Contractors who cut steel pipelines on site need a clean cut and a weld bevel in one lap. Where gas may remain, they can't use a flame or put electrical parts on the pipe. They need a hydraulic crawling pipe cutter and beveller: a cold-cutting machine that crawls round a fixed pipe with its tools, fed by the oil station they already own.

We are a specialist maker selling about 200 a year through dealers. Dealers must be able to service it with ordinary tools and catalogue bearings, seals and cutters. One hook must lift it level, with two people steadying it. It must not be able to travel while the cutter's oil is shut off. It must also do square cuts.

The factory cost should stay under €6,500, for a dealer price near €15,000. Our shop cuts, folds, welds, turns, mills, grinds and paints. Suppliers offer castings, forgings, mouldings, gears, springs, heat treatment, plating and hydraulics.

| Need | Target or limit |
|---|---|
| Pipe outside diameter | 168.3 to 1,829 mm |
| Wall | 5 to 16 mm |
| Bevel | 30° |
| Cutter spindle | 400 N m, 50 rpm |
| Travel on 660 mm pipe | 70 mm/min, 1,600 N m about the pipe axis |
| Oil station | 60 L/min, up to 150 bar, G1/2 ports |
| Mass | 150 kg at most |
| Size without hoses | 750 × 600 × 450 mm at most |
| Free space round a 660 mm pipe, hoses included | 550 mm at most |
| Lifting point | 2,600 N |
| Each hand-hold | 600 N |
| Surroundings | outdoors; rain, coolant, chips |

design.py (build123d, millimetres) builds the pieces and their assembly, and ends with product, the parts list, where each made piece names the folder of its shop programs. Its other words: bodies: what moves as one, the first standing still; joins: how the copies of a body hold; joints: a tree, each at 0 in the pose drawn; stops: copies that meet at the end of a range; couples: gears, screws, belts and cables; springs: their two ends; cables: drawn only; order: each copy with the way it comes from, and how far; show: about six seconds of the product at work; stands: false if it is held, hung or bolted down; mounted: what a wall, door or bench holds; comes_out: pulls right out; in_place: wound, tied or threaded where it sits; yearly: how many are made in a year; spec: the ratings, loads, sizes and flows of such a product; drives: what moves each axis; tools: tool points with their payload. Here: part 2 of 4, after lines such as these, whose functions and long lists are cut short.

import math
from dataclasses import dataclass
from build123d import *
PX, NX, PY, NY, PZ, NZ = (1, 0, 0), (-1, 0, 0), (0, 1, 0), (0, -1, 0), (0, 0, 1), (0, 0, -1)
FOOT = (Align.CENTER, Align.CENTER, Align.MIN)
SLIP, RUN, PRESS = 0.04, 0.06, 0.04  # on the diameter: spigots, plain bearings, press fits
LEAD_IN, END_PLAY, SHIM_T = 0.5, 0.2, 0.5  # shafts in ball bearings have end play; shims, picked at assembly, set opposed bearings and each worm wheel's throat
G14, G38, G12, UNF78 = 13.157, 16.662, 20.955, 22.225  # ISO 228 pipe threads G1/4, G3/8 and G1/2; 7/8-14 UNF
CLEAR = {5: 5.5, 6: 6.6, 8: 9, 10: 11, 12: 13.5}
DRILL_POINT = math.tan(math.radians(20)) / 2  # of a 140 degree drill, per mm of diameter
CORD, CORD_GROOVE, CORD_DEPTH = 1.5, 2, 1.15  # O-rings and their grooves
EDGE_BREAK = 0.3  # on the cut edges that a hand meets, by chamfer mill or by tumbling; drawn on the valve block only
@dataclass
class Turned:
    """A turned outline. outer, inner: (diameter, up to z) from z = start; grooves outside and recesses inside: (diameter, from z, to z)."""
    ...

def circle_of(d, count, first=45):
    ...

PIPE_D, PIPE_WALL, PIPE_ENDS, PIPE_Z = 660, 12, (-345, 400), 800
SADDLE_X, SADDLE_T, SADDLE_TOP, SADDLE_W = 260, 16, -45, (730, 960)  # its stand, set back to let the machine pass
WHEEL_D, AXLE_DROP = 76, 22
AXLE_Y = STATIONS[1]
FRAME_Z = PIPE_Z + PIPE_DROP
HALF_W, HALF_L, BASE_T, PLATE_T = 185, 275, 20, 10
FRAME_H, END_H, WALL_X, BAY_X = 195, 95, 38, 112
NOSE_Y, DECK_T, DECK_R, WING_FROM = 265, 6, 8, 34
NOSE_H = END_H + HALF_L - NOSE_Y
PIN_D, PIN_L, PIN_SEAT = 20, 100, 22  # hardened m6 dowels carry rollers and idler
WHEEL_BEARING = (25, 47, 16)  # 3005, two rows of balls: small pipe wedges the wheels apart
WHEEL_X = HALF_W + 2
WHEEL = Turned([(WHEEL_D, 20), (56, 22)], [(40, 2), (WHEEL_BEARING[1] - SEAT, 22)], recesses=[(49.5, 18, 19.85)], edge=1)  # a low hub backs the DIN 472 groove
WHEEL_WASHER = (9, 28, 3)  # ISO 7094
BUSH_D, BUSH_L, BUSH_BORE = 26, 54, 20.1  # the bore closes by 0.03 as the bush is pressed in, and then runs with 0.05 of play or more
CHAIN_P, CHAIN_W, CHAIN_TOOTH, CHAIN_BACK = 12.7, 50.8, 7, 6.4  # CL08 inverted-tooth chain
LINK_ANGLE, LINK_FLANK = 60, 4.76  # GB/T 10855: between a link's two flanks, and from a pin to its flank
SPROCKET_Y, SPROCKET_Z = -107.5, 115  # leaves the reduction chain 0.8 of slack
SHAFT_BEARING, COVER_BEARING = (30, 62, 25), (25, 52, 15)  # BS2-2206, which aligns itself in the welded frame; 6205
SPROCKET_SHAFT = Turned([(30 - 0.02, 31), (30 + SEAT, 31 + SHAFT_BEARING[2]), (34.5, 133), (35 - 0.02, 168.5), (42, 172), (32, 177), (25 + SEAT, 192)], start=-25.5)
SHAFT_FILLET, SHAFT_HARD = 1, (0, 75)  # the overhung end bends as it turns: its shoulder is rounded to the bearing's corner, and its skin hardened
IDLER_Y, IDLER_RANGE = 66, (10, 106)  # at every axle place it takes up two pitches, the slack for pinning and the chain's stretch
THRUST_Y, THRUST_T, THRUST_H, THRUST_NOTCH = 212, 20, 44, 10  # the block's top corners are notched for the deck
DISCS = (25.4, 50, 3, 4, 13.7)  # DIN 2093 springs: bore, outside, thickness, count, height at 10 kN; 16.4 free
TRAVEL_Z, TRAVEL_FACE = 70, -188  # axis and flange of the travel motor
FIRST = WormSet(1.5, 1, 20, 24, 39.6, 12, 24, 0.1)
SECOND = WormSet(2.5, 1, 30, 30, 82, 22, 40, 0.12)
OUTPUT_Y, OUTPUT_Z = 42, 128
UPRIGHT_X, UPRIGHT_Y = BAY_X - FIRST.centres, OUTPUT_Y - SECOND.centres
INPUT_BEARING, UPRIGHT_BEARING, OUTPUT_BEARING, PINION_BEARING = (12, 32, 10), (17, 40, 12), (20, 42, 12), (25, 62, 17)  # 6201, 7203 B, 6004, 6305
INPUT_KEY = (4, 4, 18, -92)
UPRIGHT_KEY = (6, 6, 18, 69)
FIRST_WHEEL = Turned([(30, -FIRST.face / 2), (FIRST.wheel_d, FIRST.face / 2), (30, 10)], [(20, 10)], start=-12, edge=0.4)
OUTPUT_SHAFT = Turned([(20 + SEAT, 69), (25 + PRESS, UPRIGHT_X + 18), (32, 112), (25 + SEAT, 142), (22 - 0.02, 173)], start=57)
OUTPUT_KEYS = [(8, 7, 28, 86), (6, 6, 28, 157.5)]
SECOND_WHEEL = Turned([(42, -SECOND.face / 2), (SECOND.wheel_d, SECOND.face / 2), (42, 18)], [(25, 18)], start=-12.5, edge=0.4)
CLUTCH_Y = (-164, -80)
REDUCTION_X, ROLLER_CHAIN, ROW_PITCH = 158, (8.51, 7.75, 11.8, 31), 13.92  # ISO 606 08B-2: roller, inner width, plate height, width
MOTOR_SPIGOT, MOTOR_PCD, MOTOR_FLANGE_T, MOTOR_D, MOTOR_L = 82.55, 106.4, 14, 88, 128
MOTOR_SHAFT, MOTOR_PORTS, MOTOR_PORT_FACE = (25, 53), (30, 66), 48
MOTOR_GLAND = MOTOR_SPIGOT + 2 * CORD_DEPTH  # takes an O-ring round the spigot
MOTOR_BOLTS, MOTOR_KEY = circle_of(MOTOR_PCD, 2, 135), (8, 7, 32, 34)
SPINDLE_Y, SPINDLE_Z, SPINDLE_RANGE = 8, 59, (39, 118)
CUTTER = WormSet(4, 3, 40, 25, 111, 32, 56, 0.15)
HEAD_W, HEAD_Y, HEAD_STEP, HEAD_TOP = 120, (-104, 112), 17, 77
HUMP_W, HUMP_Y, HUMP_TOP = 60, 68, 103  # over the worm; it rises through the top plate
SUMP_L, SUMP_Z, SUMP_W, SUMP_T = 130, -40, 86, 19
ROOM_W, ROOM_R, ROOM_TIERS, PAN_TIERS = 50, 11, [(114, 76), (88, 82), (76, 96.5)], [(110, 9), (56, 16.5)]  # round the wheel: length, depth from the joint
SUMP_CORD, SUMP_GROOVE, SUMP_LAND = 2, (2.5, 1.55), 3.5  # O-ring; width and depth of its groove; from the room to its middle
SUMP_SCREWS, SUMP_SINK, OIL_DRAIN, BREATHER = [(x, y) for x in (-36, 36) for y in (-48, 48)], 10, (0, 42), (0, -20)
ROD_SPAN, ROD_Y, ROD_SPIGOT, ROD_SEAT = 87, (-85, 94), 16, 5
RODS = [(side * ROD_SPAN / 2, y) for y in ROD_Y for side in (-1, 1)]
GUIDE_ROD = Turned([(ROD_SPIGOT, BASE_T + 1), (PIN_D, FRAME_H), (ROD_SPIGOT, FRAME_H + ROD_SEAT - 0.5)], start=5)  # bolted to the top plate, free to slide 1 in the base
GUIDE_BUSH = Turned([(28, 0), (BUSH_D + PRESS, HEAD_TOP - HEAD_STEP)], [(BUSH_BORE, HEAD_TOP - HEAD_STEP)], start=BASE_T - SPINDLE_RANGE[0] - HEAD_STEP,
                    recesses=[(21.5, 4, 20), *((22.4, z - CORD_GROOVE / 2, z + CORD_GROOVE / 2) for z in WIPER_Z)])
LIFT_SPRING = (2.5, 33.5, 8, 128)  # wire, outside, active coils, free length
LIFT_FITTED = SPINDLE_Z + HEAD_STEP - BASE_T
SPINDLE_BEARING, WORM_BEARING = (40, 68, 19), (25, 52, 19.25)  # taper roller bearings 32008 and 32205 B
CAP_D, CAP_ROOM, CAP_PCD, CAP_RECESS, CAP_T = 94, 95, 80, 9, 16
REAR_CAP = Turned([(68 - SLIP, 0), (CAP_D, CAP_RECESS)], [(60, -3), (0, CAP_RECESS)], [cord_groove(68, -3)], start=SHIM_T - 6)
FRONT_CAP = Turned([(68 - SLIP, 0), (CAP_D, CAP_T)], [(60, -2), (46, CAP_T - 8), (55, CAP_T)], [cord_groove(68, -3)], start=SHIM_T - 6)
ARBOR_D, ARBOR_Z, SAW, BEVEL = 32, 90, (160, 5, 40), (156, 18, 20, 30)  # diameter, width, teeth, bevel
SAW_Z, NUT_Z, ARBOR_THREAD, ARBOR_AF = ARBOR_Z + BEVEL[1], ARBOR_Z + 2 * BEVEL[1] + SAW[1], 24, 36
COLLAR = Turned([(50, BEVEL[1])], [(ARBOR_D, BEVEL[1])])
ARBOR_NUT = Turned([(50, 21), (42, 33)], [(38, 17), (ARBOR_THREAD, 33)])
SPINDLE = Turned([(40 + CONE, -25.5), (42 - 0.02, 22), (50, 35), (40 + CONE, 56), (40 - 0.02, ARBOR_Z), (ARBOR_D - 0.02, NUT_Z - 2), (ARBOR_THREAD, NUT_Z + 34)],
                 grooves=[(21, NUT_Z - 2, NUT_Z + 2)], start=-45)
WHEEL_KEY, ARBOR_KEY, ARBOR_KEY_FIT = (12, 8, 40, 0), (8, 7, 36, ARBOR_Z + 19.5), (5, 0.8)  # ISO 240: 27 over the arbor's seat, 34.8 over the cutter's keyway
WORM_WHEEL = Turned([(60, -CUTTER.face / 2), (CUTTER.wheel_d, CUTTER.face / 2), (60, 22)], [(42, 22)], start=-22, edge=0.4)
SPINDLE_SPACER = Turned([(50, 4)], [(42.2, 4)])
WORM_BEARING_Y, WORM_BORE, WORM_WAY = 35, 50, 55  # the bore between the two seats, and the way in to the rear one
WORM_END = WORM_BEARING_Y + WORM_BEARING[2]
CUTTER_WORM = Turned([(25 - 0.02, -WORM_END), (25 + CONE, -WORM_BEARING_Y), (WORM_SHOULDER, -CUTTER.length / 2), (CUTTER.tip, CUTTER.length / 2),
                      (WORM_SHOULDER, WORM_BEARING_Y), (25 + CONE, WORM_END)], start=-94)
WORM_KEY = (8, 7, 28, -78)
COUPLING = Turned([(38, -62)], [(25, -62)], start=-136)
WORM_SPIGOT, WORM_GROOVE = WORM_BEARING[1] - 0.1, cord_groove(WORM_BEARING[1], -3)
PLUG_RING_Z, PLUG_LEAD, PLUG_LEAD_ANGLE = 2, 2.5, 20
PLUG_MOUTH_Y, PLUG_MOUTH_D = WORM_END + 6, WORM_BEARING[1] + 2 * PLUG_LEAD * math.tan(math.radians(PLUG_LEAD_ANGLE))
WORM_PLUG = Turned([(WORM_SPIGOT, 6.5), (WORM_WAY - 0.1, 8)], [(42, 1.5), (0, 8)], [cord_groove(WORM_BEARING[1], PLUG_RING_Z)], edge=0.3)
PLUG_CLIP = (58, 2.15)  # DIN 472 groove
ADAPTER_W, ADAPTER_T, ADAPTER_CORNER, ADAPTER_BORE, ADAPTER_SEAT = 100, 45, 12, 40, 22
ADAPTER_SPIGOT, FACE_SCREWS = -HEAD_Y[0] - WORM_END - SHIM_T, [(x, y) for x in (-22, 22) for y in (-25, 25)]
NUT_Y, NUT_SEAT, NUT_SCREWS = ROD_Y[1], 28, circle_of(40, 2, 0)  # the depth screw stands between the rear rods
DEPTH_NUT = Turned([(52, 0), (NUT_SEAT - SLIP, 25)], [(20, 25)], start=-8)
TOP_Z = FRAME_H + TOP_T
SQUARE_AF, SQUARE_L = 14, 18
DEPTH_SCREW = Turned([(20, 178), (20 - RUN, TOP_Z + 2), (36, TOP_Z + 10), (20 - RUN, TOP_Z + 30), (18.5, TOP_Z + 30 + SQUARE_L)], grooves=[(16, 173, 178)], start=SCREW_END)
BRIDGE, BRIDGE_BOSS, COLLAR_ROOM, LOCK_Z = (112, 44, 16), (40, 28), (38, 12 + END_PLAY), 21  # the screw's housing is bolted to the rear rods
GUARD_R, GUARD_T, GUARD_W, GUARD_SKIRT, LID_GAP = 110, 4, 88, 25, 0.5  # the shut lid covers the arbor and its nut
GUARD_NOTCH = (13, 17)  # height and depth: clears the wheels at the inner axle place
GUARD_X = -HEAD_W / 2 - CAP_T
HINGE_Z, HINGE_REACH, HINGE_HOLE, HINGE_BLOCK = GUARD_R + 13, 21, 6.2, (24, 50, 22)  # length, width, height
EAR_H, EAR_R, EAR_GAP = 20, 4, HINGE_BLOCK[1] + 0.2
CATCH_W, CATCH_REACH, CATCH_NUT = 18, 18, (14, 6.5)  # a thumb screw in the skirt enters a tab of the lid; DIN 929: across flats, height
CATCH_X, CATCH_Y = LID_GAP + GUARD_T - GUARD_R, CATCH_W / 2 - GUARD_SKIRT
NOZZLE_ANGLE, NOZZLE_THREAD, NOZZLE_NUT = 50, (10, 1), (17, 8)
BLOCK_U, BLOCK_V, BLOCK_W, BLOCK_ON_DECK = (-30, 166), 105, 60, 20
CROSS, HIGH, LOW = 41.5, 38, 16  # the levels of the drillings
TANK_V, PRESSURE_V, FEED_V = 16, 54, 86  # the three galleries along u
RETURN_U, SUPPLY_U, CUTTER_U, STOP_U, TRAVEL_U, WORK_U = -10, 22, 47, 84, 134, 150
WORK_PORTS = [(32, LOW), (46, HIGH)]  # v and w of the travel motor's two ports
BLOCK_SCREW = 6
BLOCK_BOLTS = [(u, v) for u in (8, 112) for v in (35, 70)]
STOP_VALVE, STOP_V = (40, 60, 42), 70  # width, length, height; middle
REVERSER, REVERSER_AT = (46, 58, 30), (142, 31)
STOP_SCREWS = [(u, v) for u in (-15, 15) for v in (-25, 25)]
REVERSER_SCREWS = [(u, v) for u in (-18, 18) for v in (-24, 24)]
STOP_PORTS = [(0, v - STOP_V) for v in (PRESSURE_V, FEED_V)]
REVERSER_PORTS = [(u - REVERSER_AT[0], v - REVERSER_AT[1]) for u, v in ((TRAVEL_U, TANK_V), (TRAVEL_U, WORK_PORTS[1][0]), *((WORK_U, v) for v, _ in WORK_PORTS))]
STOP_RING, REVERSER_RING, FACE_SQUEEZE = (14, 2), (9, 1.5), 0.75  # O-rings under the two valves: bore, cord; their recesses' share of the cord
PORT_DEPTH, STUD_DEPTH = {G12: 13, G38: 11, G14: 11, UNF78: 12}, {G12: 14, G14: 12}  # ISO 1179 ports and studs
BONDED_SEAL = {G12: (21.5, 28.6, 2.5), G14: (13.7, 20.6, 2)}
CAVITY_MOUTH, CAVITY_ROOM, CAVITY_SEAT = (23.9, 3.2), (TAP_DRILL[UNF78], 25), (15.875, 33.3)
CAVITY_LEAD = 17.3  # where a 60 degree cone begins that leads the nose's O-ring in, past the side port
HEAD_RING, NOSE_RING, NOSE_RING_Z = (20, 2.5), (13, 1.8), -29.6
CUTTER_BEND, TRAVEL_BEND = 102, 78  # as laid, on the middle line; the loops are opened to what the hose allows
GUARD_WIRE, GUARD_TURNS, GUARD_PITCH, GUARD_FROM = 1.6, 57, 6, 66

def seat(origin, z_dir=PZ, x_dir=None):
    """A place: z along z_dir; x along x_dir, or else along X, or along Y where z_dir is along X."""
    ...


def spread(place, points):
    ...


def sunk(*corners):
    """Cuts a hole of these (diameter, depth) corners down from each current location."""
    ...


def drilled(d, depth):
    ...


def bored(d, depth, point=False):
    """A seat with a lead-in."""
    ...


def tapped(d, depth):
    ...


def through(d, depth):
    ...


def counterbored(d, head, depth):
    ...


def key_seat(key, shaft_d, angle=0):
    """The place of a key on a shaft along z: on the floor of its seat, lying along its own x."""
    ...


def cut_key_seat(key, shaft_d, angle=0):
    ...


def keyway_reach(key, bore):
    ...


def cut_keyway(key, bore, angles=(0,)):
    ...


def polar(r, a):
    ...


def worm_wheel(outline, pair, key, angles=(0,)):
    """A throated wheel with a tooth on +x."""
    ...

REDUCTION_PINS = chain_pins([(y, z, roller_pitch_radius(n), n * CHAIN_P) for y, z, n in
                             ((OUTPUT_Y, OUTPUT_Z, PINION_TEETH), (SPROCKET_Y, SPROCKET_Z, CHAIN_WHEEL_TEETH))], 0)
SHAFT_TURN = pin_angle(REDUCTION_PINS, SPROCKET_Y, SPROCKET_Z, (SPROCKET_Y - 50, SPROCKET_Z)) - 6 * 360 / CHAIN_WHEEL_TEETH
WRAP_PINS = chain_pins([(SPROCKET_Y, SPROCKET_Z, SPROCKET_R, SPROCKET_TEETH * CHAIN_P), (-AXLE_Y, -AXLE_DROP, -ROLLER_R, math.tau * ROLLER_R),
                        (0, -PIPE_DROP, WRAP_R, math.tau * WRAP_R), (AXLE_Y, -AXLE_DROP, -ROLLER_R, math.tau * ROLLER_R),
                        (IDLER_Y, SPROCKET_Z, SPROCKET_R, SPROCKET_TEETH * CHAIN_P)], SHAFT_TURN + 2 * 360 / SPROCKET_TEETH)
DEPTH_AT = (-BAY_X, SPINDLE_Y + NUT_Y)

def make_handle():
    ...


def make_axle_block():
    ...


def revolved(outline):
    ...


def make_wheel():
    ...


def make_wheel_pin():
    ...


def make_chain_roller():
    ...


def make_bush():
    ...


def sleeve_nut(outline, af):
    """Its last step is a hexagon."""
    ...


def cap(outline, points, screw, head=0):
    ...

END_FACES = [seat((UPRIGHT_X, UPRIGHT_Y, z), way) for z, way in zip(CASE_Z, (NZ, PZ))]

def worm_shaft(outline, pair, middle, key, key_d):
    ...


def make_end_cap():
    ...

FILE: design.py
# ---------------------------------------------------------------- cutter head
FRONT_FACE, REAR_FACE = seat((-HEAD_W / 2, 0, 0), NX), seat((HEAD_W / 2 - CAP_RECESS, 0, 0), PX)
WORM_FACES = [seat((0, HEAD_Y[0], CUTTER.centres), NY), seat((0, PLUG_MOUTH_Y, CUTTER.centres), PY)]
GUARD_SCREWS = [(CAP_PCD / 2, 0), (0, -CAP_PCD / 2), (-CAP_PCD / 2, 0)]


def sump_line(offset=0):
    """Round the mouth of the wheel's room, this far outside the middle of its O-ring."""
    grow = SUMP_LAND + offset
    with BuildSketch() as plan:
        RectangleRounded(ROOM_W + 2 * grow, ROOM_TIERS[0][0] + 2 * grow, ROOM_R + grow)
    return plan.sketch


def cut_wheel_room(tiers, joint=0):
    for length, depth in tiers:
        with BuildSketch(Plane.XY.offset(joint)) as room:
            RectangleRounded(ROOM_W, length, ROOM_R)
        extrude(room.sketch, depth, mode=Mode.SUBTRACT)


def make_head_case():
    with BuildPart() as case:
        for width, (front, rear), low, high in ((HEAD_W, (-SUMP_L / 2, SUMP_L / 2), SUMP_Z, HEAD_STEP), (HEAD_W, HEAD_Y, HEAD_STEP, HEAD_TOP),
                                                (HUMP_W, (HEAD_Y[0], HUMP_Y), HEAD_TOP, HUMP_TOP)):
            with Locations((0, (front + rear) / 2, low)):
                Box(width, rear - front, high - low, align=FOOT)
        cut_wheel_room(ROOM_TIERS, SUMP_Z)
        groove = sump_line(SUMP_GROOVE[0] / 2) - sump_line(-SUMP_GROOVE[0] / 2)
        extrude(Pos(0, 0, SUMP_Z) * groove, SUMP_GROOVE[1], PZ, mode=Mode.SUBTRACT)
        with Locations(seat((HEAD_W / 2, 0, 0), PX)):
            through(CAP_ROOM, CAP_RECESS)
        with Locations(FRONT_FACE, REAR_FACE):
            bored(SPINDLE_BEARING[1], HEAD_W / 2)
            with Locations(*circle_of(CAP_PCD, 4)):
                tapped(6, 15)
        with Locations(WORM_FACES[0]):
            through(WORM_BORE, HUMP_Y - HEAD_Y[0])
            bored(WORM_BEARING[1], 1 - HEAD_Y[0] - WORM_BEARING_Y)
            with Locations(*FACE_SCREWS):
                tapped(8, 20)
        with Locations(WORM_FACES[1]):
            sunk((PLUG_MOUTH_D, 0), (WORM_BEARING[1], PLUG_LEAD), (WORM_BEARING[1], 1 + PLUG_MOUTH_Y - WORM_BEARING_Y))
            with Locations((0, 0, HEAD_Y[1] - PLUG_MOUTH_Y)):
                through(WORM_WAY, HEAD_Y[1] - PLUG_MOUTH_Y)
            with Locations((0, 0, WORM_END + WORM_PLUG.end + PLUG_CLIP[1] - PLUG_MOUTH_Y)):
                through(*PLUG_CLIP)
        with Locations(*(seat((x, y, HEAD_STEP), NZ) for x, y in RODS)):
            bored(BUSH_D, HEAD_TOP - HEAD_STEP)
        with Locations(seat((0, NUT_Y, HEAD_STEP), NZ)):
            bored(NUT_SEAT, CUTTER.centres - HEAD_STEP)
            with Locations(*NUT_SCREWS):
                tapped(6, 14)
        with Locations(*spread(seat((0, 0, SUMP_Z), NZ), SUMP_SCREWS)):
            tapped(5, 13)
        with Locations((*BREATHER, HUMP_TOP)):
            through(G14, HUMP_TOP - CUTTER.centres)
    return case.part


def make_sump_plate():
    with BuildPart() as pan:
        with BuildSketch():
            RectangleRounded(SUMP_W, SUMP_L, 4)
        extrude(amount=SUMP_T)
        cut_wheel_room(PAN_TIERS)
        with Locations(*spread(Pos(0, 0, SUMP_T), SUMP_SCREWS)):
            counterbored(5, SUMP_SINK, SUMP_T)
        with Locations((*OIL_DRAIN, SUMP_T)):
            through(G14, SUMP_T)
    return pan.part


def make_cutter_worm():
    return worm_shaft(CUTTER_WORM, CUTTER, 0, WORM_KEY, 25)


def make_worm_plug():
    return revolved(WORM_PLUG)


def make_spindle():
    with BuildPart() as spindle:
        revolve(SPINDLE.sketch(), Axis.Z)
        for angle in (0, 180):
            cut_key_seat(WHEEL_KEY, 42, angle)
        cut_key_seat(ARBOR_KEY, ARBOR_D)
    return spindle.part


def make_spindle_spacer():
    return revolved(SPINDLE_SPACER)


def keyed_sleeve(outline, key):
    with BuildPart() as sleeve:
        revolve(outline.sketch(), Axis.Z)
        cut_keyway(key, outline.inner[0][0])
    return sleeve.part


def make_arbor_collar():
    return keyed_sleeve(COLLAR, ARBOR_KEY)


def make_arbor_nut():
    return sleeve_nut(ARBOR_NUT, ARBOR_AF)


def make_coupling():
    with BuildPart() as coupling:
        add(keyed_sleeve(COUPLING, WORM_KEY))
        with Locations(seat((0, 0, WORM_KEY[3]), PX)):
            through(6, COUPLING.outer[0][0])  # set screw, across from the key
    return coupling.part


def make_rear_cap():
    return cap(REAR_CAP, circle_of(CAP_PCD, 4), 6, 6)


def make_front_cap():
    with BuildPart() as piece:
        add(cap(FRONT_CAP, circle_of(CAP_PCD, 4), 6, 7))
        with Locations(*spread(Pos(0, 0, CAP_T), GUARD_SCREWS)):
            through(6, CAP_T)
    return piece.part


def make_motor_adapter():
    with BuildPart() as adapter:
        with BuildSketch():
            RectangleRounded(ADAPTER_W, ADAPTER_W, ADAPTER_CORNER)
        extrude(amount=ADAPTER_T)
        (groove, low, high), r = WORM_GROOVE, WORM_SPIGOT / 2
        with BuildSketch(Plane.XZ):  # the register that presses the cups of the worm's bearings home
            Polygon((0, 0), (0, -ADAPTER_SPIGOT), (r - LEAD_IN, -ADAPTER_SPIGOT), (r, LEAD_IN - ADAPTER_SPIGOT), (r, low), (groove / 2, low), (groove / 2, high), (r, high), (r, 0), align=None)
        revolve(axis=Axis.Z)
        with Locations((0, 0, ADAPTER_T)):
            through(MOTOR_SPIGOT, 8)  # SAE A
            bored(MOTOR_GLAND, CORD_GROOVE)
            through(ADAPTER_BORE, ADAPTER_T + ADAPTER_SPIGOT)
            with Locations(*FACE_SCREWS):
                counterbored(8, ADAPTER_T - ADAPTER_SEAT, ADAPTER_T)
            with Locations(*MOTOR_BOLTS):
                tapped(12, 24)
    return adapter.part


def make_depth_nut():
    with BuildPart() as nut:
        revolve(DEPTH_NUT.sketch(), Axis.Z)
        with Locations(*NUT_SCREWS):
            through(CLEAR[6], -DEPTH_NUT.start)
    return nut.part


def make_depth_screw():
    with BuildPart() as screw:
        revolve(DEPTH_SCREW.sketch(), Axis.Z)
        with BuildSketch(Plane.XY.offset(DEPTH_SCREW.end - SQUARE_L)):
            Circle(SQUARE_AF)
            Rectangle(SQUARE_AF, SQUARE_AF, mode=Mode.SUBTRACT)
        extrude(amount=SQUARE_L, mode=Mode.SUBTRACT)
    return screw.part


def make_screw_housing():
    with BuildPart() as housing:
        with BuildSketch():
            RectangleRounded(*BRIDGE[:2], 10)
        extrude(amount=BRIDGE[2])
        Cylinder(BRIDGE_BOSS[0] / 2, BRIDGE_BOSS[1], align=FOOT)
        with Locations(seat((0, 0, 0), NZ)):
            bored(*COLLAR_ROOM)
            with Locations((0, 0, -COLLAR_ROOM[1])):
                bored(20, BRIDGE_BOSS[1])
            with GridLocations(ROD_SPAN, 0, 2, 1):
                through(CLEAR[10], BRIDGE[2])
        with Locations(seat((0, 0, LOCK_Z), NY)):
            through(8, BRIDGE_BOSS[0] / 2 + 1)  # lock screw
    return housing.part


def make_guide_bush():
    return revolved(GUIDE_BUSH)


def make_guide_rod():
    with BuildPart() as rod:
        revolve(GUIDE_ROD.sketch(), Axis.Z)
        with Locations((0, 0, GUIDE_ROD.end)):
            tapped(10, 20)
    return rod.part


def make_lift_spring():
    with BuildPart() as spring:
        Cylinder(LIFT_SPRING[1] / 2, LIFT_FITTED, align=FOOT)
        Cylinder(LIFT_SPRING[1] / 2 - LIFT_SPRING[0], LIFT_FITTED, align=FOOT, mode=Mode.SUBTRACT)
    return spring.part


# ---------------------------------------------------------------- guard
def hood(radius, skirt=GUARD_SKIRT):
    with BuildSketch() as face:
        with BuildLine():
            ThreePointArc((radius, 0), (0, radius), (-radius, 0))
            Polyline((-radius, 0), (-radius, -skirt), (radius, -skirt), (radius, 0))
        make_face()
    return face.sketch


def make_guard_back():
    with BuildPart() as back:
        with BuildSketch():
            add(hood(GUARD_R, GUARD_SKIRT - GUARD_NOTCH[0]))
            Circle(CAP_D / 2)
            Circle(26, mode=Mode.SUBTRACT)
            with Locations(*((x, -y) for x, y in GUARD_SCREWS)):
                Circle(CLEAR[6] / 2, mode=Mode.SUBTRACT)
        extrude(amount=GUARD_T)
    return back.part


def make_guard_band():
    with BuildPart() as band:
        with BuildSketch():
            add(hood(GUARD_R))
            add(hood(GUARD_R - GUARD_T, GUARD_SKIRT + 1), mode=Mode.SUBTRACT)
        extrude(amount=GUARD_W)
        with Locations((-GUARD_R, -GUARD_SKIRT, 0)):
            Box(2 * GUARD_R, *GUARD_NOTCH, align=Align.MIN, mode=Mode.SUBTRACT)
        with Locations(NOZZLE_SEAT * Pos(0, 0, 1)):
            through(CLEAR[NOZZLE_THREAD[0]], GUARD_T + 2)
        with Locations(CATCH_SEAT):
            through(CLEAR[8], GUARD_T)
    return band.part


NOZZLE_SEAT = Rot(0, 0, NOZZLE_ANGLE) * seat((GUARD_R, 0, 31), PX)
CATCH_SEAT = seat((-GUARD_R, CATCH_Y, GUARD_W + LID_GAP - CATCH_REACH), NX, PZ)


def lid_outline():
    """The flat of the lid, up to the bends of its two ears and of the catch's tab."""
    with BuildSketch() as face:
        add(hood(GUARD_R))
        with Locations((CATCH_X + GUARD_T + EAR_R, CATCH_Y + CATCH_W / 2 + GUARD_T)):
            Rectangle(GUARD_SKIRT, GUARD_SKIRT, align=Align.MAX, mode=Mode.SUBTRACT)
        with Locations((0, GUARD_R - 5)):
            Rectangle(HINGE_BLOCK[1] - 2 * EAR_R - 2, HINGE_Z + EAR_H / 2 - GUARD_R + 5, align=(Align.CENTER, Align.MIN))
    return face.sketch


def make_guard_lid():
    with BuildPart() as lid:
        extrude(lid_outline(), GUARD_T)
        with BuildSketch(Plane.XZ.offset(EAR_H / 2 - HINGE_Z)):
            with Locations((0, GUARD_T)):
                RectangleRounded(EAR_GAP + 2 * GUARD_T, 4 * HINGE_REACH, EAR_R + GUARD_T, align=(Align.CENTER, Align.MAX))
            RectangleRounded(EAR_GAP, 5 * HINGE_REACH, EAR_R, align=(Align.CENTER, Align.MAX), mode=Mode.SUBTRACT)
        ears = extrude(amount=-EAR_H, mode=Mode.PRIVATE)
        with BuildSketch(Plane.YZ):
            with Locations((HINGE_Z, 0)):
                SlotCenterToCenter(2 * HINGE_REACH, EAR_H, rotation=90)
                with Locations((0, -HINGE_REACH)):
                    Circle(CLEAR[6] / 2, mode=Mode.SUBTRACT)
        add(ears & extrude(amount=HINGE_BLOCK[1], both=True, mode=Mode.PRIVATE))
        with BuildSketch(Plane.XZ.offset(GUARD_SKIRT)) as tab:
            root, end = CATCH_X + GUARD_T + EAR_R + 1, -CATCH_REACH - CATCH_W / 2
            Polygon((root, GUARD_T), (CATCH_X, GUARD_T), (CATCH_X, end), (CATCH_X + GUARD_T, end), (CATCH_X + GUARD_T, 0), (root, 0), align=None)
            fillet(tab.vertices().sort_by_distance((CATCH_X, GUARD_T))[0], EAR_R + GUARD_T)
            fillet(tab.vertices().sort_by_distance((CATCH_X + GUARD_T, 0))[0], EAR_R)
        extrude(amount=CATCH_W, dir=PY)
        with Locations(seat((CATCH_X, CATCH_Y, -CATCH_REACH), NX)):
            through(CLEAR[8], GUARD_T)
    return lid.part


def hinge_outline():
    """The horn stops the open lid."""
    foot, front, stop, horn = GUARD_R - HINGE_Z, -8, EAR_H / 2, HINGE_REACH + GUARD_T
    back, top = front + HINGE_BLOCK[0], foot + HINGE_BLOCK[2]
    with BuildSketch() as side:
        Polygon((front, foot), (back, foot), (back, horn), (stop, horn), (stop, top), (front, top), align=None)
        fillet(side.vertices().sort_by_distance((stop, top))[0], 8)
    return side.sketch


def make_hinge_block():
    with BuildPart() as block:
        extrude(hinge_outline(), HINGE_BLOCK[1] / 2, both=True)
        Cylinder(HINGE_HOLE / 2, HINGE_BLOCK[1], mode=Mode.SUBTRACT)
    return block.part


# ---------------------------------------------------------------- valve block
def on_top(u, v):
    return seat((u, v, BLOCK_W))


def on_end(end, v, w):
    return seat((BLOCK_U[end], v, w), (NX, PX)[end])


def on_edge(u, w=LOW):
    return seat((u, BLOCK_V, w), PY)

# Every drilling: its mouth, its thread (0 under a valve, UNF78 at a cartridge's cavity), its diameter and depth
DRILLINGS = {
    "tank gallery": (on_end(0, TANK_V, CROSS), G38, 12, CUTTER_U - BLOCK_U[0] + 12), "tank gallery, far end": (on_end(1, TANK_V, CROSS), G38, 12, BLOCK_U[1] - CUTTER_U - 8),
    "pressure gallery": (on_end(0, PRESSURE_V, HIGH), G38, 15, STOP_U - BLOCK_U[0]),
    "feed gallery": (on_end(1, FEED_V, CROSS), G38, 12, BLOCK_U[1] - CUTTER_U - 8),
    "return crossing": (on_edge(RETURN_U), G38, 15, BLOCK_V - TANK_V),
    "travel crossing": (on_edge(TRAVEL_U), G14, 11.8, BLOCK_V - WORK_PORTS[1][0]),
    "cutter outlet": (on_edge(CUTTER_U, LOW - 1), G12, 12, BLOCK_V - TANK_V + 2),  # its thread passes under the speed valve's seat
    "cutter return": (on_top(RETURN_U, FEED_V), G12, 12, BLOCK_W - LOW),
    "tank port": (on_top(RETURN_U, TANK_V), G12, 13, BLOCK_W - LOW),
    "pressure port": (on_top(SUPPLY_U, PRESSURE_V), G12, 12, BLOCK_W - HIGH),
    "cutter speed": (on_top(CUTTER_U, FEED_V), UNF78, 11, BLOCK_W - LOW),
    "cutter relief": (on_top(CUTTER_U, TANK_V), UNF78, 11, BLOCK_W - LOW),
    "travel speed": (on_top(TRAVEL_U, FEED_V), UNF78, 11, BLOCK_W - LOW),
    "stop valve in": (on_top(STOP_U, PRESSURE_V), 0, 13, BLOCK_W - HIGH), "stop valve out": (on_top(STOP_U, FEED_V), 0, 13, BLOCK_W - HIGH),
    "reverser P": (on_top(TRAVEL_U, WORK_PORTS[1][0]), 0, 8, BLOCK_W - LOW), "reverser T": (on_top(TRAVEL_U, TANK_V), 0, 8, BLOCK_W - HIGH),
    "reverser A": (on_top(WORK_U, WORK_PORTS[0][0]), 0, 6, BLOCK_W - LOW), "reverser B": (on_top(WORK_U, WORK_PORTS[1][0]), 0, 6, BLOCK_W - HIGH),
    "travel A": (on_end(1, *WORK_PORTS[0]), G14, 11.8, 17), "travel B": (on_end(1, *WORK_PORTS[1]), G14, 11.8, 17),
}
CAVITIES = [mouth for mouth, thread, _, _ in DRILLINGS.values() if thread == UNF78]
LEAD_DEPTH = CAVITY_ROOM[1] + (CAVITY_ROOM[0] - CAVITY_LEAD) * DRILL_POINT


def cut_cavity():
    bored(*CAVITY_MOUTH)
    sunk((UNF78, 0), (UNF78, PORT_DEPTH[UNF78]), (CAVITY_ROOM[0], PORT_DEPTH[UNF78]), CAVITY_ROOM, (CAVITY_LEAD, LEAD_DEPTH),
         (CAVITY_SEAT[0], LEAD_DEPTH + (CAVITY_LEAD - CAVITY_SEAT[0]) / 2 / math.tan(math.radians(30))), CAVITY_SEAT)


def make_valve_block():
    with BuildPart() as block:
        with Locations((BLOCK_U[0], 0, 0)):
            Box(BLOCK_U[1] - BLOCK_U[0], BLOCK_V, BLOCK_W, align=Align.MIN)
        chamfer(block.edges(), EDGE_BREAK)
        for mouth, thread, d, depth in DRILLINGS.values():
            with Locations(mouth):
                if thread == UNF78:
                    cut_cavity()
                elif thread:
                    tapped(thread, PORT_DEPTH[thread])
                drilled(d, depth)
        with Locations(*(on_top(u, v) for u, v in BLOCK_BOLTS)):
            counterbored(BLOCK_SCREW, 11, BLOCK_W)
        with Locations(*spread(on_top(STOP_U, STOP_V), STOP_SCREWS), *spread(on_top(*REVERSER_AT), REVERSER_SCREWS)):
            tapped(5, 9.5)
    return block.part


# ---------------------------------------------------------------- bought parts
SOCKET_HEAD = {5: (8.5, 4), 6: (10, 5), 8: (13, 6), 10: (16, 8), 12: (18, 10)}  # head, key
HEX_HEAD = {6: (10, 4), 8: (13, 5.3), 10: (16, 6.4)}  # across flats, height


def add_hexagon(af, low, high, at=Plane.XY):
    """A hexagon with chamfered corners."""
    corner, cut = af / math.sqrt(3), af * 0.06
    with BuildSketch(at.offset(low)) as flats:
        RegularPolygon(af / 2, 6, major_radius=False)
    with BuildSketch(Plane(at.origin, at.x_dir, -at.y_dir)) as cone:
        Polygon((0, low), (af / 2 - 0.05, low), (corner + 0.1, low + cut), (corner + 0.1, high - cut), (af / 2 - 0.05, high), (0, high), align=None)
    add(Solid.extrude(flats.sketch.face(), at.z_dir * (high - low)) & Solid.revolve(cone.sketch.face(), 360, Axis(at.origin, at.z_dir)))


def cut_socket(af, top, depth):
    with BuildSketch(Plane.XY.offset(top)) as socket:
        RegularPolygon(af / 2, 6, major_radius=False)
    extrude(socket.sketch, -depth, mode=Mode.SUBTRACT)


def make_socket_screw(d, length):
    head, key = SOCKET_HEAD[d]
    with BuildPart() as screw:
        revolve(Turned([(d, 0)], start=-length, edge=0.6).sketch(), Axis.Z)
        Cylinder(d / 2, 2)
        Cylinder(head / 2, d, align=FOOT)
        chamfer(screw.edges().sort_by(Axis.Z)[-1], d / 10)
        cut_socket(key, d, 0.55 * d)
    return screw.part


def make_hex_bolt(d, length):
    with BuildPart() as bolt:
        revolve(Turned([(d, 1)], start=-length, edge=0.6).sketch(), Axis.Z)
        add_hexagon(HEX_HEAD[d][0], 0, HEX_HEAD[d][1])
    return bolt.part


def make_plug(d, length, key, head=0):
    """A set screw or screw plug, its top on z = 0; with a head, the face under it."""
    with BuildPart() as plug:
        revolve(Turned([(d, 0), (head, 3)] if head else [(d, 0)], start=-length, edge=0.6).sketch(), Axis.Z)
        cut_socket(key, 3 * bool(head), 0.45 * length)
    return plug.part


def make_nut(d, af, height):
    with BuildPart() as nut:
        add_hexagon(af, 0, height)
        Cylinder(d / 2, height, align=FOOT, mode=Mode.SUBTRACT)
    return nut.part


def make_ring(bore, outside, width):
    with BuildPart() as ring:
        Cylinder(outside / 2, width, align=FOOT)
        Cylinder(bore / 2, width, align=FOOT, mode=Mode.SUBTRACT)
    return ring.part


def make_dowel(d, length):
    return revolved(Turned([(d, length)], edge=d / 10))


def make_idler_pin():
    with BuildPart() as pin:
        add(make_dowel(PIN_D, PIN_L))
        with Locations((0, 0, PIN_L)):
            tapped(10, 18)  # for a puller
    return pin.part


def make_first_worm_wheel():
    return worm_wheel(FIRST_WHEEL, FIRST, UPRIGHT_KEY)


def make_second_worm_wheel():
    return worm_wheel(SECOND_WHEEL, SECOND, OUTPUT_KEYS[0])


def make_cutter_worm_wheel():
    return worm_wheel(WORM_WHEEL, CUTTER, WHEEL_KEY, (0, 180))


def plain_rings(bore, outside, width, corner=LEAD_IN):
    split = bore + 0.32 * (outside - bore)
    return [revolved(Turned([(big, width)], [(small, width)], edge=corner)) for small, big in ((bore, split), (split + 0.1, outside))]


def ball_rings(bore, outside, width):
    """The inner ring with its balls, drawn as one band, and the outer ring with their raceway."""
    split, balls, low, high = bore + 0.32 * (outside - bore), bore + 0.7 * (outside - bore), width / 4, 3 * width / 4
    return [revolved(Turned([(split, low), (balls, high), (split, width)], [(bore, width)])),
            revolved(Turned([(outside, width)], [(split + 0.1, width)], recesses=[(balls + 0.1, low - 0.05, high + 0.05)]))]


def taper_rings(bore, outside, width):
    """Cone with rollers, and cup; the cone's back face is on z = 0."""
    wide, narrow = (outside - 7) / 2, (bore + outside) / 4 - 2
    halves = [[(bore / 2, 0.6), (bore / 2 + 0.6, 0), (wide - 2, 0), (wide, 2), (narrow, width - 1), (bore / 2, width - 1)],
              [(wide + 0.05, 2), (outside / 2, 2), (outside / 2, width), (narrow + 0.05, width), (narrow + 0.05, width - 1)]]
    rings = []
    for corners in halves:
        with BuildPart() as ring:
            with BuildSketch(Plane.XZ):
                Polygon(*corners, align=None)
            revolve(axis=Axis.Z)
        rings.append(ring.part)
    return rings


def make_lip_seal(bore, outside, width):
    r, big = bore / 2, outside / 2
    with BuildPart() as seal:
        with BuildSketch(Plane.XZ):
            Polygon((big, 0), (big, width), (r + 0.6, width), (r - 0.2, 2), (r + 0.8, 0.8), (r + 2, 0.8), (r + 2, width - 2), (big - 1.5, width - 2), (big - 1.5, 0), align=None)
        revolve(axis=Axis.Z)
    return seal.part


def make_o_ring(bore, cord=CORD):
    with BuildPart() as ring:
        Torus((bore + cord) / 2, cord / 2)
    return ring.part


def make_sump_o_ring():
    line = sump_line().wire()
    with BuildPart() as ring:
        with BuildSketch(Plane(line @ 0, z_dir=line % 0)):
            Circle(SUMP_CORD / 2)
        sweep(path=line)
    return ring.part


def make_circlip(groove, width, thickness):
    """A retaining ring in its groove; a negative width lies in a bore."""
    circles = [(0, groove / 2), (0.2 * width, groove / 2 + 0.8 * width)]
    with BuildPart() as clip:
        with BuildSketch():
            for (x, r), mode in zip(sorted(circles, key=lambda c: -c[1]), (Mode.ADD, Mode.SUBTRACT)):
                with Locations((x, 0)):
                    Circle(r, mode=mode)
            with Locations((-groove / 2, 0)):
                Rectangle(12, groove / 6, mode=Mode.SUBTRACT)
        extrude(amount=thickness)
    return clip.part


def make_key(key):
    with BuildPart() as bar:
        with BuildSketch():
            SlotOverall(key[2], key[0])
        extrude(amount=key[1])
    return bar.part


def make_disc_springs():
    bore, outside, thick, count, height = DISCS
    step = height / count
    cone = step - thick
    with BuildPart() as stack:
        with BuildSketch(Plane.XZ):
            for k in range(count):
                low, high = ((cone, 0), (0, cone))[k % 2 == 0]
                Polygon((bore / 2, k * step + low - 0.05 * (k == 2)), (outside / 2, k * step + high - 0.05 * (k % 2)), (outside / 2, k * step + high + thick), (bore / 2, k * step + low + thick), align=None)
        revolve(axis=Axis.Z)
    return stack.part


def make_clutch():
    """Friction discs under a nut and disc springs, in one with an elastic coupling."""
    low, high = CLUTCH_Y
    with BuildPart() as clutch:
        revolve(Turned([(44, low + 28), (50, low + 46), (46, low + 49), (50, low + 55), (46, low + 58), (50, low + 63), (42, low + 67), (26, high)], start=low).sketch(), Axis.Z)
        add_hexagon(36, low + 67, low + 77)
        for z, way, bore, key, depth in ((low, NZ, MOTOR_SHAFT[0], MOTOR_KEY, 31), (high, PZ, 12, INPUT_KEY, 24)):
            with Locations(seat((0, 0, z), way)):
                through(bore, depth)
                Box(keyway_reach(key, bore), key[0], depth, align=(Align.MIN, Align.CENTER, Align.MAX), mode=Mode.SUBTRACT)
    return clutch.part


def motor_body(scalloped):
    """An orbital motor behind its flange face z = 0, ports toward +x."""
    with BuildPart() as motor:
        with BuildSketch():
            Circle(48)
            with Locations(*circle_of(MOTOR_PCD, 2)):
                Circle(12)
            make_hull()
            with Locations(*circle_of(MOTOR_PCD, 2)):
                Circle(CLEAR[12] / 2, mode=Mode.SUBTRACT)
        extrude(amount=-MOTOR_FLANGE_T)
        revolve(Turned([(MOTOR_D, 14 - MOTOR_L), (MOTOR_D - 3, 15 - MOTOR_L), (MOTOR_D, 34 - MOTOR_L), (MOTOR_D - 3, 35 - MOTOR_L), (MOTOR_D, 46 - MOTOR_L),
                        (80, -1), (MOTOR_SPIGOT - SLIP, 6)], start=-MOTOR_L, edge=0.8).sketch(), Axis.Z)
        with BuildSketch(Plane.YZ.offset(MOTOR_PORT_FACE)):
            with Locations((0, -sum(MOTOR_PORTS) / 2)):
                RectangleRounded(36, 68, 8)
        extrude(amount=-20)
        with Locations(*(seat((MOTOR_PORT_FACE, 0, -z), PX) for z in MOTOR_PORTS)):
            through(G12, 16)
        through(MOTOR_SHAFT[0] + 0.1, 40)
        with Locations((0, 0, -29.95)):
            through(32.1, 10.05)
        Cylinder(MOTOR_SHAFT[0] / 2 + 0.05, 6, align=FOOT, mode=Mode.SUBTRACT)
        with Locations(seat((0, 0, -MOTOR_L), NZ)):
            through(G14, 14)  # drain port
            with PolarLocations(34, 7, 90):
                if scalloped:
                    with Locations((5, 0)):
                        Box(10, 17, 7, align=(Align.CENTER, Align.CENTER, Align.MAX), mode=Mode.SUBTRACT)
                through(17, 7)
            with Locations(*spread(Pos(0, 0, -7), circle_of(68, 7, 90))):
                add(Solid.extrude(Face(Wire.make_polygon([(x, y, 0) for x, y in circle_of(15, 6)])), (0, 0, 8)))
    return motor.part


def make_cutter_motor():
    return motor_body(False)


def make_travel_motor():
    return motor_body(True)


def make_motor_shaft():
    with BuildPart() as shaft:
        revolve(Turned([(32, -30), MOTOR_SHAFT], start=-39.95).sketch(), Axis.Z)
        with Locations(key_seat(MOTOR_KEY, MOTOR_SHAFT[0])):
            add(make_key(MOTOR_KEY))
    return shaft.part


def make_drain_ring():
    with BuildPart() as plug:
        revolve(Turned([(G14, 0), (38, 3)], start=-STUD_DEPTH[G14]).sketch(), Axis.Z)
        with Locations((0, 0, 3)):
            through(18, 1.5)
        cut_socket(6, 3, 7)
    return plug.part


def make_elbow(thread, af, height, ferrule, reach):
    """A swivel elbow on a straight adaptor in a port at z = 0, with a hose's crimped ferrule toward +x."""
    # Adaptor, elbow and hose end are drawn as one piece
    stem = 0.8 * min(ferrule, af)
    outlet = Plane((0, 0, height), PY, PX)
    with BuildPart() as elbow:
        with Locations((0, 0, height)):
            Box(ferrule, ferrule, ferrule)
        chamfer(elbow.edges(), 0.08 * ferrule)
        revolve(Turned([(thread, 1), (stem, height)], start=-STUD_DEPTH[thread]).sketch(), Axis.Z)
        add_hexagon(af, 0, 9)
        add_hexagon(ferrule + 1, 0.27 * reach, 0.5 * reach, outlet)
        with Locations(outlet):
            add(revolved(Turned([(ferrule - 7, 0.55 * reach), (ferrule, reach - 5), (ferrule - 2, reach)], edge=0.8)))
        with Locations(outlet.offset(reach)):
            through(0.4 * ferrule, reach)
        with Locations((0, 0, height + 0.2 * ferrule)):
            through(0.38 * ferrule, height + 30)
    return elbow.part


def make_coupler(socket):
    """ISO 7241-A quick coupler, 1/2 inch."""
    outer = [(G12, 1), (22, 14), (30, 22), (36, 28), (34, 31), (36, 37), (34, 40), (36, 46), (34, 49), (36, 55)] if socket else \
        [(G12, 1), (22, 14), (24, 22), (20.5, 30), (17.5, 34), (20.5, 38), (17, 48)]
    with BuildPart() as coupler:
        revolve(Turned(outer, [(10, 26), (20.6 if socket else 10, outer[-1][1])][0 if socket else 1:], start=-STUD_DEPTH[G12]).sketch(), Axis.Z)
        add_hexagon(27, 0, 13)
        Cylinder(5, 40, mode=Mode.SUBTRACT)
    return coupler.part


def make_breather():
    with BuildPart() as breather:
        revolve(Turned([(G14, 2), (12, 9), (16, 15)], start=-7.5).sketch(), Axis.Z)
        add_hexagon(17, 1, 7)
    return breather.part


def cartridge(*top):
    """A size 10 cartridge, with these steps above its hexagon; its O-rings lie in the two grooves."""
    grooves = [(NOSE_RING[0], NOSE_RING_Z - 1.3, NOSE_RING_Z + 1.3), (HEAD_RING[0], -CAVITY_MOUTH[1], 0)]
    with BuildPart() as valve:
        revolve(Turned([(CAVITY_SEAT[0] - 0.06, -26), (15, -11.5), (UNF78, 1), *top], grooves=grooves, start=-32.5).sketch(), Axis.Z)
        add_hexagon(27, 0, 10)
    return valve.part


def make_speed_valve(knob, height, *stop):
    """A stop is a fixed collar (diameter, top) that the knob meets before the valve is shut."""
    with BuildPart() as valve:
        add(cartridge(*stop, (18, 14), (knob, height)))
        with Locations((0, 0, 18)):
            with PolarLocations(knob / 2 + 1, 12):
                Cylinder(2.2, height, align=FOOT, mode=Mode.SUBTRACT)
    return valve.part


def make_relief_valve():
    return cartridge((20, 20), (16, 26))  # its setting is locked under a cap


def valve_body(size, screws, ports, bore, ring):
    with BuildPart() as body:
        with BuildSketch():
            RectangleRounded(*size[:2], 3)
        extrude(amount=size[2])
        with Locations(*spread(Pos(0, 0, size[2]), screws)):
            sunk((9, 0), (9, size[2] - 22), (CLEAR[5], size[2] - 22), (CLEAR[5], size[2]))
        with Locations(*(seat((u, v, 0), NZ) for u, v in ports)):
            through(bore, 6)
            through(ring[0] + 2 * ring[1], FACE_SQUEEZE * ring[1])
    return body.part


def cut_stem_room():
    sunk((10.1, 0), (10.1, 9.95), (14.1, 9.95), (14.1, 20))


def make_stop_valve():
    with BuildPart() as valve:
        add(valve_body(STOP_VALVE, STOP_SCREWS, STOP_PORTS, 12, STOP_RING))
        with Locations((0, 0, STOP_VALVE[2])):
            cut_stem_room()
    return valve.part


def make_stop_lever():
    with BuildPart() as lever:
        revolve(Turned([(14, -10), (10, 0), (20, 6), (10, 9)], start=-19.9).sketch(), Axis.Z)
        with BuildSketch(Plane.XY.offset(2)):
            with Locations((36, 0)):
                SlotCenterToCenter(72, 14)
        extrude(amount=3)
    return lever.part


def make_reversing_valve():
    with BuildPart() as valve:
        add(valve_body(REVERSER, REVERSER_SCREWS, REVERSER_PORTS, 6, REVERSER_RING))
        with Locations((0, 0, REVERSER[2])):
            Cylinder(20, 6, align=FOOT)
        with Locations((0, 0, REVERSER[2] + 6)):
            cut_stem_room()
    return valve.part


def make_reversing_lever():
    with BuildPart() as lever:
        revolve(Turned([(14, -10), (10, 0), (26, 14)], start=-19.9, edge=1.5).sketch(), Axis.Z)
        with Locations(seat((0, 0, 7), NY)):
            add(revolved(Turned([(8, 40), (14, 62)], edge=2)))
    return lever.part


def make_nozzle():
    with BuildPart() as nozzle:
        revolve(Turned([(10, 1), (8, 14), (9.5, 17), (8, 21), (9.5, 24), (8, 28)], [(3, 28)], start=-11).sketch(), Axis.Z)
        add_hexagon(14, 0, 7)
        Cylinder(1.5, 30, mode=Mode.SUBTRACT)
    return nozzle.part


def make_lock_screw():
    with BuildPart() as screw:
        revolve(Turned([(8, 0), (12, 4), (20, 11)], start=-16).sketch(), Axis.Z)
        with PolarLocations(10.4, 18):
            Cylinder(1, 30, mode=Mode.SUBTRACT)
    return screw.part


def make_star_knob():
    with BuildPart() as knob:
        revolve(Turned([(12, 10), (24, 20)], [(6, 14), (0, 20)], edge=1).sketch(), Axis.Z)
        with PolarLocations(14, 5):
            Cylinder(4.5, 60, mode=Mode.SUBTRACT)
    return knob.part


def cutter_face(d, count, depth):
    """Teeth that cut when the spindle turns about +z."""
    step = math.tau / count
    with BuildSketch() as face:
        Polygon(*(polar(r, (k + part) * step) for k in range(count) for r, part in ((d / 2 - depth, 0), (d / 2 - depth, 0.25), (d / 2 - 1, 0.8), (d / 2, 1.03))), align=None)
    return face.sketch


def make_saw():
    with BuildPart() as saw:
        extrude(cutter_face(SAW[0], SAW[2], 7), SAW[1])
        Cylinder(ARBOR_D / 2, 3 * SAW[1], mode=Mode.SUBTRACT)
        cut_keyway(ARBOR_KEY, ARBOR_D)
    return saw.part


def make_bevel_cutter():
    d, width, count, angle = BEVEL
    small = d / 2 - (width - 1) / math.tan(math.radians(angle))
    with BuildPart() as cutter:
        with BuildSketch(Plane.XZ):
            Polygon((ARBOR_D / 2, 0), (small, 0), (d / 2, width - 1), (d / 2, width), (ARBOR_D / 2, width), align=None)
        revolve(axis=Axis.Z)
        with BuildSketch(Plane.XZ, mode=Mode.PRIVATE) as gash:
            Polygon((small - 10, 0), (d / 2 + 1, 0), (d / 2 + 1, width), (d / 2 - 7, width), align=None)
        with PolarLocations(0, count):
            add(extrude(gash.sketch, 7, dir=PY, mode=Mode.PRIVATE), mode=Mode.SUBTRACT)
        cut_keyway(ARBOR_KEY, ARBOR_D)
    return cutter.part


def link_outline(pins, corners):
    """A closed outline with these (along, inward) corners at each pin."""
    return [p + polar(along, way) + polar(inward, way + math.pi / 2) for p, way in pins for along, inward in corners]


def silent_teeth(pins):
    """The inner edge of the chain: at each pin the flanks of two links, which close up as the chain bends."""
    corners, points = [], [p for p, _ in pins]
    for before, p, after in zip(points[-1:] + points, points, points[1:] + points[:1]):
        a, b = (p - before).normalized(), (after - p).normalized()
        flank = math.radians(LINK_ANGLE / 2) - max(math.asin(a.cross(b).Z), 0) / 2
        touch = polar(LINK_FLANK - 0.03, flank)
        half = [(4.6, -0.65), (touch.X, touch.Y), (touch.X - (5.2 - touch.Y) * math.tan(flank), 5.2), (1.2, CHAIN_TOOTH)]
        corners += link_outline([(p, math.atan2((a + b).Y, (a + b).X))], [(-along, inward) for along, inward in half] + half[::-1])
    return corners


def make_wrap_chain():
    with BuildPart() as chain:
        with BuildSketch(Plane.XY.offset(-CHAIN_W / 2)):
            Polygon(*link_outline(WRAP_PINS, [(-3, 0.2 - CHAIN_BACK), (3, 0.2 - CHAIN_BACK), (CHAIN_P / 2, 2 - CHAIN_BACK)]), align=None)
            Polygon(*silent_teeth(WRAP_PINS), align=None, mode=Mode.SUBTRACT)
        extrude(amount=CHAIN_W)
        with BuildSketch(Plane.XY.offset(-1)):  # guide links
            for inward, mode in ((-2, Mode.ADD), (CHAIN_TOOTH - 1, Mode.SUBTRACT)):
                Polygon(*link_outline(WRAP_PINS, [(0, inward)]), align=None, mode=mode)
        extrude(amount=2)
    return chain.part


def make_reduction_chain():
    roller, inside, height, width = ROLLER_CHAIN
    middle, outer = (ROW_PITCH - inside) / 2, (ROW_PITCH + inside) / 2
    with BuildSketch() as plates:
        for side, mode in ((-1, Mode.ADD), (1, Mode.SUBTRACT)):
            Polygon(*link_outline(REDUCTION_PINS, [(-2.5, side * (height / 2 - 0.4)), (2.5, side * (height / 2 - 0.4))]), align=None, mode=mode)
    with BuildPart() as chain:
        for low, high in ((1.2 - width / 2, -outer), (-middle, middle), (outer, width / 2 - 1.2)):
            extrude(Pos(0, 0, low) * plates.sketch, high - low, PZ)
        with Locations(*(p for p, _ in REDUCTION_PINS)):
            Cylinder(roller / 2, 2 * outer)
            Cylinder(2.2, width)
    return chain.part


def make_pipe():
    top, foot = (w / 2 for w in SADDLE_W)
    with BuildPart() as pipe:
        with BuildSketch(Plane.XY.offset(SADDLE_X)):
            Polygon((-foot, -PIPE_Z), (foot, -PIPE_Z), (top, SADDLE_TOP), (-top, SADDLE_TOP), align=None)
        extrude(amount=SADDLE_T)
        with Locations((0, 0, PIPE_ENDS[0])):
            Cylinder(PIPE_D / 2, PIPE_ENDS[1] - PIPE_ENDS[0], align=FOOT)
            Cylinder(PIPE_D / 2 - PIPE_WALL, PIPE_ENDS[1] - PIPE_ENDS[0], align=FOOT, mode=Mode.SUBTRACT)
    return pipe.part


# ---------------------------------------------------------------- places
FRAME = Pos(0, 0, FRAME_Z) * Rot(0, 0, 90)
FRONT, REAR, SAW_SIDE, DRIVE_SIDE = PX, NX, NY, PY  # in the room
HEAD = FRAME * Pos(-BAY_X, SPINDLE_Y, SPINDLE_Z)
FRONT_DECK = FRAME * seat((0, -NOSE_Y, NOSE_H), (0, -1, 1))
REAR_DECK = FRAME * seat((0, HALF_L, END_H), (0, 1, 1), NX)
BLOCK = FRONT_DECK * Pos(0, BLOCK_ON_DECK)
SPINDLE_AXIS, WORM_AXIS = HEAD * seat((0, 0, 0), NX, PZ), HEAD * seat((0, 0, CUTTER.centres), PY, NZ)
INPUT_AXIS, UPRIGHT_AXIS = FRAME * seat((BAY_X, 0, TRAVEL_Z), PY, NX), FRAME * seat((UPRIGHT_X, UPRIGHT_Y, 0), PZ, PY)
OUTPUT_AXIS, SPROCKET_AXIS = FRAME * seat((0, OUTPUT_Y, OUTPUT_Z), PX), FRAME * seat((0, SPROCKET_Y, SPROCKET_Z), PX)
SHAFT_AXIS = SPROCKET_AXIS * Rot(0, 0, SHAFT_TURN)
IDLER_AXIS, TENSION_AXIS = FRAME * seat((0, IDLER_Y, SPROCKET_Z), PX), FRAME * seat((0, THRUST_Y, SPROCKET_Z), PY)
DEPTH_AXIS = FRAME * Pos(*DEPTH_AT)
HOUSING = DEPTH_AXIS * Pos(0, 0, TOP_Z)
LOCK = HOUSING * seat((0, 10 + 16, LOCK_Z), PY)
ADAPTER = HEAD * WORM_FACES[0]
CUTTER_MOTOR = HEAD * seat((0, HEAD_Y[0] - ADAPTER_T, CUTTER.centres), PY, NX)
TRAVEL_MOTOR = FRAME * seat((BAY_X, TRAVEL_FACE, TRAVEL_Z), PY)
SUMP = HEAD * seat((0, 0, SUMP_Z), NZ)
GUARD = HEAD * seat((GUARD_X, 0, 0), NX, NY)
LID = GUARD * Pos(0, 0, GUARD_T + GUARD_W + LID_GAP)
CATCH = GUARD * Pos(0, 0, GUARD_T) * CATCH_SEAT
HINGE = LID * seat((0, HINGE_Z, -HINGE_REACH), PX, NZ)
AXLES = [FRAME * seat((0, end * AXLE_Y, -AXLE_DROP), PX) for end in (-1, 1)]
WHEELS = [FRAME * seat((side * WHEEL_X, end * AXLE_Y, -AXLE_DROP), (side, 0, 0)) for end in (-1, 1) for side in (-1, 1)]
STOP_LEVER = BLOCK * on_top(STOP_U, STOP_V) * Pos(0, 0, STOP_VALVE[2])
REVERSING_LEVER = BLOCK * on_top(*REVERSER_AT) * Pos(0, 0, REVERSER[2] + 6)

# Elbows: thread, hexagon, height, ferrule, reach; and where each stands and points
BLOCK_ELBOW, MOTOR_ELBOW, TRAVEL_ELBOW = (G12, 27, 27, 25, 62), (G12, 27, 48, 25, 62), (G12, 27, 48, 20, 52)
SHORT_ELBOW, LONG_ELBOW = (G14, 19, 36, 20, 52), (G14, 19, 62, 20, 52)
ON_SEAL = {thread: Pos(0, 0, seal[2]) for thread, seal in BONDED_SEAL.items()}
COUPLERS = [BLOCK * DRILLINGS[port][0] * ON_SEAL[G12] for port in ("pressure port", "tank port")]
BLOCK_ELBOWS = [BLOCK * DRILLINGS[port][0] * ON_SEAL[G12] * Rot(0, 0, turn) for port, turn in (("cutter outlet", -110), ("cutter return", 140))]
MOTOR_ELBOWS = [CUTTER_MOTOR * seat((MOTOR_PORT_FACE, 0, -z), PX) * ON_SEAL[G12] * Rot(0, 0, turn) for z, turn in zip(MOTOR_PORTS, (15, -110))]
TRAVEL_ELBOWS = [TRAVEL_MOTOR * seat((MOTOR_PORT_FACE, 0, -z), PX) * ON_SEAL[G12] * Rot(0, 0, turn) for z, turn in zip(MOTOR_PORTS, (70, -85))]
SHORT_ELBOW_AT, LONG_ELBOW_AT = (BLOCK * DRILLINGS[port][0] * ON_SEAL[G14] * Rot(0, 0, turn) for port, turn in (("travel B", -25), ("travel A", 80)))
DRAIN_PLUG = CUTTER_MOTOR * seat((0, 0, -MOTOR_L), NZ) * ON_SEAL[G14]


def hose_line(start, corners, end, bend):
    """The middle line of a hose: straights and arcs round corners on the machine. start, end: an elbow's place and size, and how far ahead of its ferrule the next corner lies."""
    first, last = ([place * Pos(size[4] + x, 0, size[2]) for x in (0, ahead)] for place, size, ahead in (start, end))
    with BuildLine() as middle:
        FilletPolyline(*(p.position for p in first + spread(FRAME, corners) + last[::-1]), radius=bend)
    return middle.wire()


# Each hose runs straight for one diameter or more past its ferrules. The cutter hoses' swivels are tightened with the head at half stroke
CUTTER_HOSES = [hose_line((BLOCK_ELBOWS[0], BLOCK_ELBOW, 89), [(-105, -232, 374), (-184, -178, 335)], (MOTOR_ELBOWS[0], MOTOR_ELBOW, 58), CUTTER_BEND),
                hose_line((BLOCK_ELBOWS[1], BLOCK_ELBOW, 97), [(-255, -301, 336), (-290, -421, 236)], (MOTOR_ELBOWS[1], MOTOR_ELBOW, 152), CUTTER_BEND)]
TRAVEL_HOSES = [hose_line((LONG_ELBOW_AT, LONG_ELBOW, 117), [(216, -446, 163)], (TRAVEL_ELBOWS[1], TRAVEL_ELBOW, 59), TRAVEL_BEND),
                hose_line((SHORT_ELBOW_AT, SHORT_ELBOW, 68), [(206, 14, 166)], (TRAVEL_ELBOWS[0], TRAVEL_ELBOW, 90), TRAVEL_BEND)]


def make_hose_guard():
    """A wire coil round the front loop of a travel hose, its last turns tight on the lower ferrule."""
    line, radius, steps = TRAVEL_HOSES[0], (TRAVEL_ELBOW[3] + GUARD_WIRE) / 2 + 0.02, 12
    points = []
    for k in range(GUARD_TURNS * steps + 1):
        reach = GUARD_FROM + k * GUARD_PITCH / steps
        t = min(reach / line.length, 1)
        middle = line @ t + (line % t) * (reach - t * line.length)
        points.append(Plane(middle, (line % t).cross(Vector(DRIVE_SIDE)), line % t).from_local_coords(polar(radius, k * math.tau / steps)))
    coil = Edge.make_spline(points)
    with BuildPart() as guard:
        with BuildSketch(Plane(coil @ 0, z_dir=coil % 0)):
            Circle(GUARD_WIRE / 2)
        sweep(path=coil, is_frenet=True)
    return guard.part


def along(axis, *zs):
    return [axis * Pos(0, 0, z) for z in zs]


def turned_over(axis, z):
    return axis * seat((0, 0, z), NZ)


def motor_screws(motor):
    return spread(turned_over(motor, -MOTOR_FLANGE_T), circle_of(MOTOR_PCD, 2, 135))


def on_cap(place, z, pcd, count=4, first=45):
    return spread(place * Pos(0, 0, z), circle_of(pcd, count, first))


if __name__ == "__main__":
    cap_screw = {size: make_socket_screw(*size) for size in ((5, 16), (5, 20), (5, 30), (6, 16), (6, 20), (6, 55), (8, 20), (8, 40), (10, 50), (12, 30))}
    bolt = {size: make_hex_bolt(*size) for size in ((6, 16), (6, 70), (8, 16), (10, 20), (10, 25), (10, 40))}
    ring_6201, ring_6004, ring_6205, ring_3005 = (plain_rings(*size) for size in (INPUT_BEARING, OUTPUT_BEARING, COVER_BEARING, WHEEL_BEARING))
    ring_2206 = plain_rings(*SHAFT_BEARING, SHAFT_FILLET)
    ring_7203, ring_6305 = ball_rings(*UPRIGHT_BEARING), ball_rings(*PINION_BEARING)
    ring_32008, ring_32205 = taper_rings(*SPINDLE_BEARING), taper_rings(*WORM_BEARING)
    axle_block, wheel, wheel_pin, roller, bush = make_axle_block(), make_wheel(), make_wheel_pin(), make_chain_roller(), make_bush()
    handle, end_cap, rod, spring, guide_bush = make_handle(), make_end_cap(), make_guide_rod(), make_lift_spring(), make_guide_bush()
    long_pin, dowel, circlip, wide_washer = make_dowel(PIN_D, PIN_L), make_dowel(6, 20), make_circlip(WHEEL.recesses[0][0], -4, 1.75), make_ring(*WHEEL_WASHER)
    rod_washer, thrust_washer, motor_shaft, lock_screw = make_ring(10.5, 20, 2), make_ring(20.1, 36, 2), make_motor_shaft(), make_lock_screw()
    small_plug, large_plug, wheel_key = make_plug(G14, 9, 6), make_plug(G38, 9, 8), make_key(WHEEL_KEY)
    o_ring = {bore: make_o_ring(bore) for bore in (20, 29, 37, 49, 65, 81, 82)}
    head_ring, nose_ring, stop_ring, reverser_ring = (make_o_ring(*size) for size in (HEAD_RING, NOSE_RING, STOP_RING, REVERSER_RING))
    block_elbow, motor_elbow, travel_elbow = make_elbow(*BLOCK_ELBOW), make_elbow(*MOTOR_ELBOW), make_elbow(*TRAVEL_ELBOW)
    set_screw, small_set_screw, top_dowel, bonded_seal = make_plug(6, 8, 3), make_plug(5, 6, 2.5), make_dowel(5, 20), make_ring(8.7, 14, 1)
    port_seal = {thread: make_ring(*size) for thread, size in BONDED_SEAL.items()}
    upright_shim, spindle_shim = make_ring(28, UPRIGHT_BEARING[1] - 0.1, SHIM_T), make_ring(55, SPINDLE_BEARING[1] - 0.1, SHIM_T)
    side = lambda x: FRAME * seat((x, 0, 0), PX)
    wheel_bearings = [w * Pos(0, 0, WHEEL.inner[0][1]) for w in WHEELS]
    cover_bearing, pinion_bearing = SPROCKET_AXIS * Pos(0, 0, SPROCKET_SHAFT.end - COVER_BEARING[2]), OUTPUT_AXIS * Pos(0, 0, OUTPUT_SHAFT.outer[2][1])

    spindle_bearings = [turned_over(SPINDLE_AXIS, SPINDLE.start + SPINDLE_BEARING[2]), SPINDLE_AXIS * Pos(0, 0, SPINDLE.outer[2][1])]
    worm_bearings = [turned_over(WORM_AXIS, -WORM_BEARING_Y), WORM_AXIS * Pos(0, 0, WORM_BEARING_Y)]
    cover, flange = SPROCKET_AXIS * Pos(0, 0, HALF_W), SPROCKET_AXIS * Pos(0, 0, WALL_X + PLATE_T)
    end_faces, depth_nut = [FRAME * face for face in END_FACES], HEAD * Pos(0, NUT_Y, HEAD_STEP)
    guides, worm_plug = spread(HEAD * Pos(0, 0, HEAD_STEP), RODS), WORM_AXIS * Pos(0, 0, WORM_END)
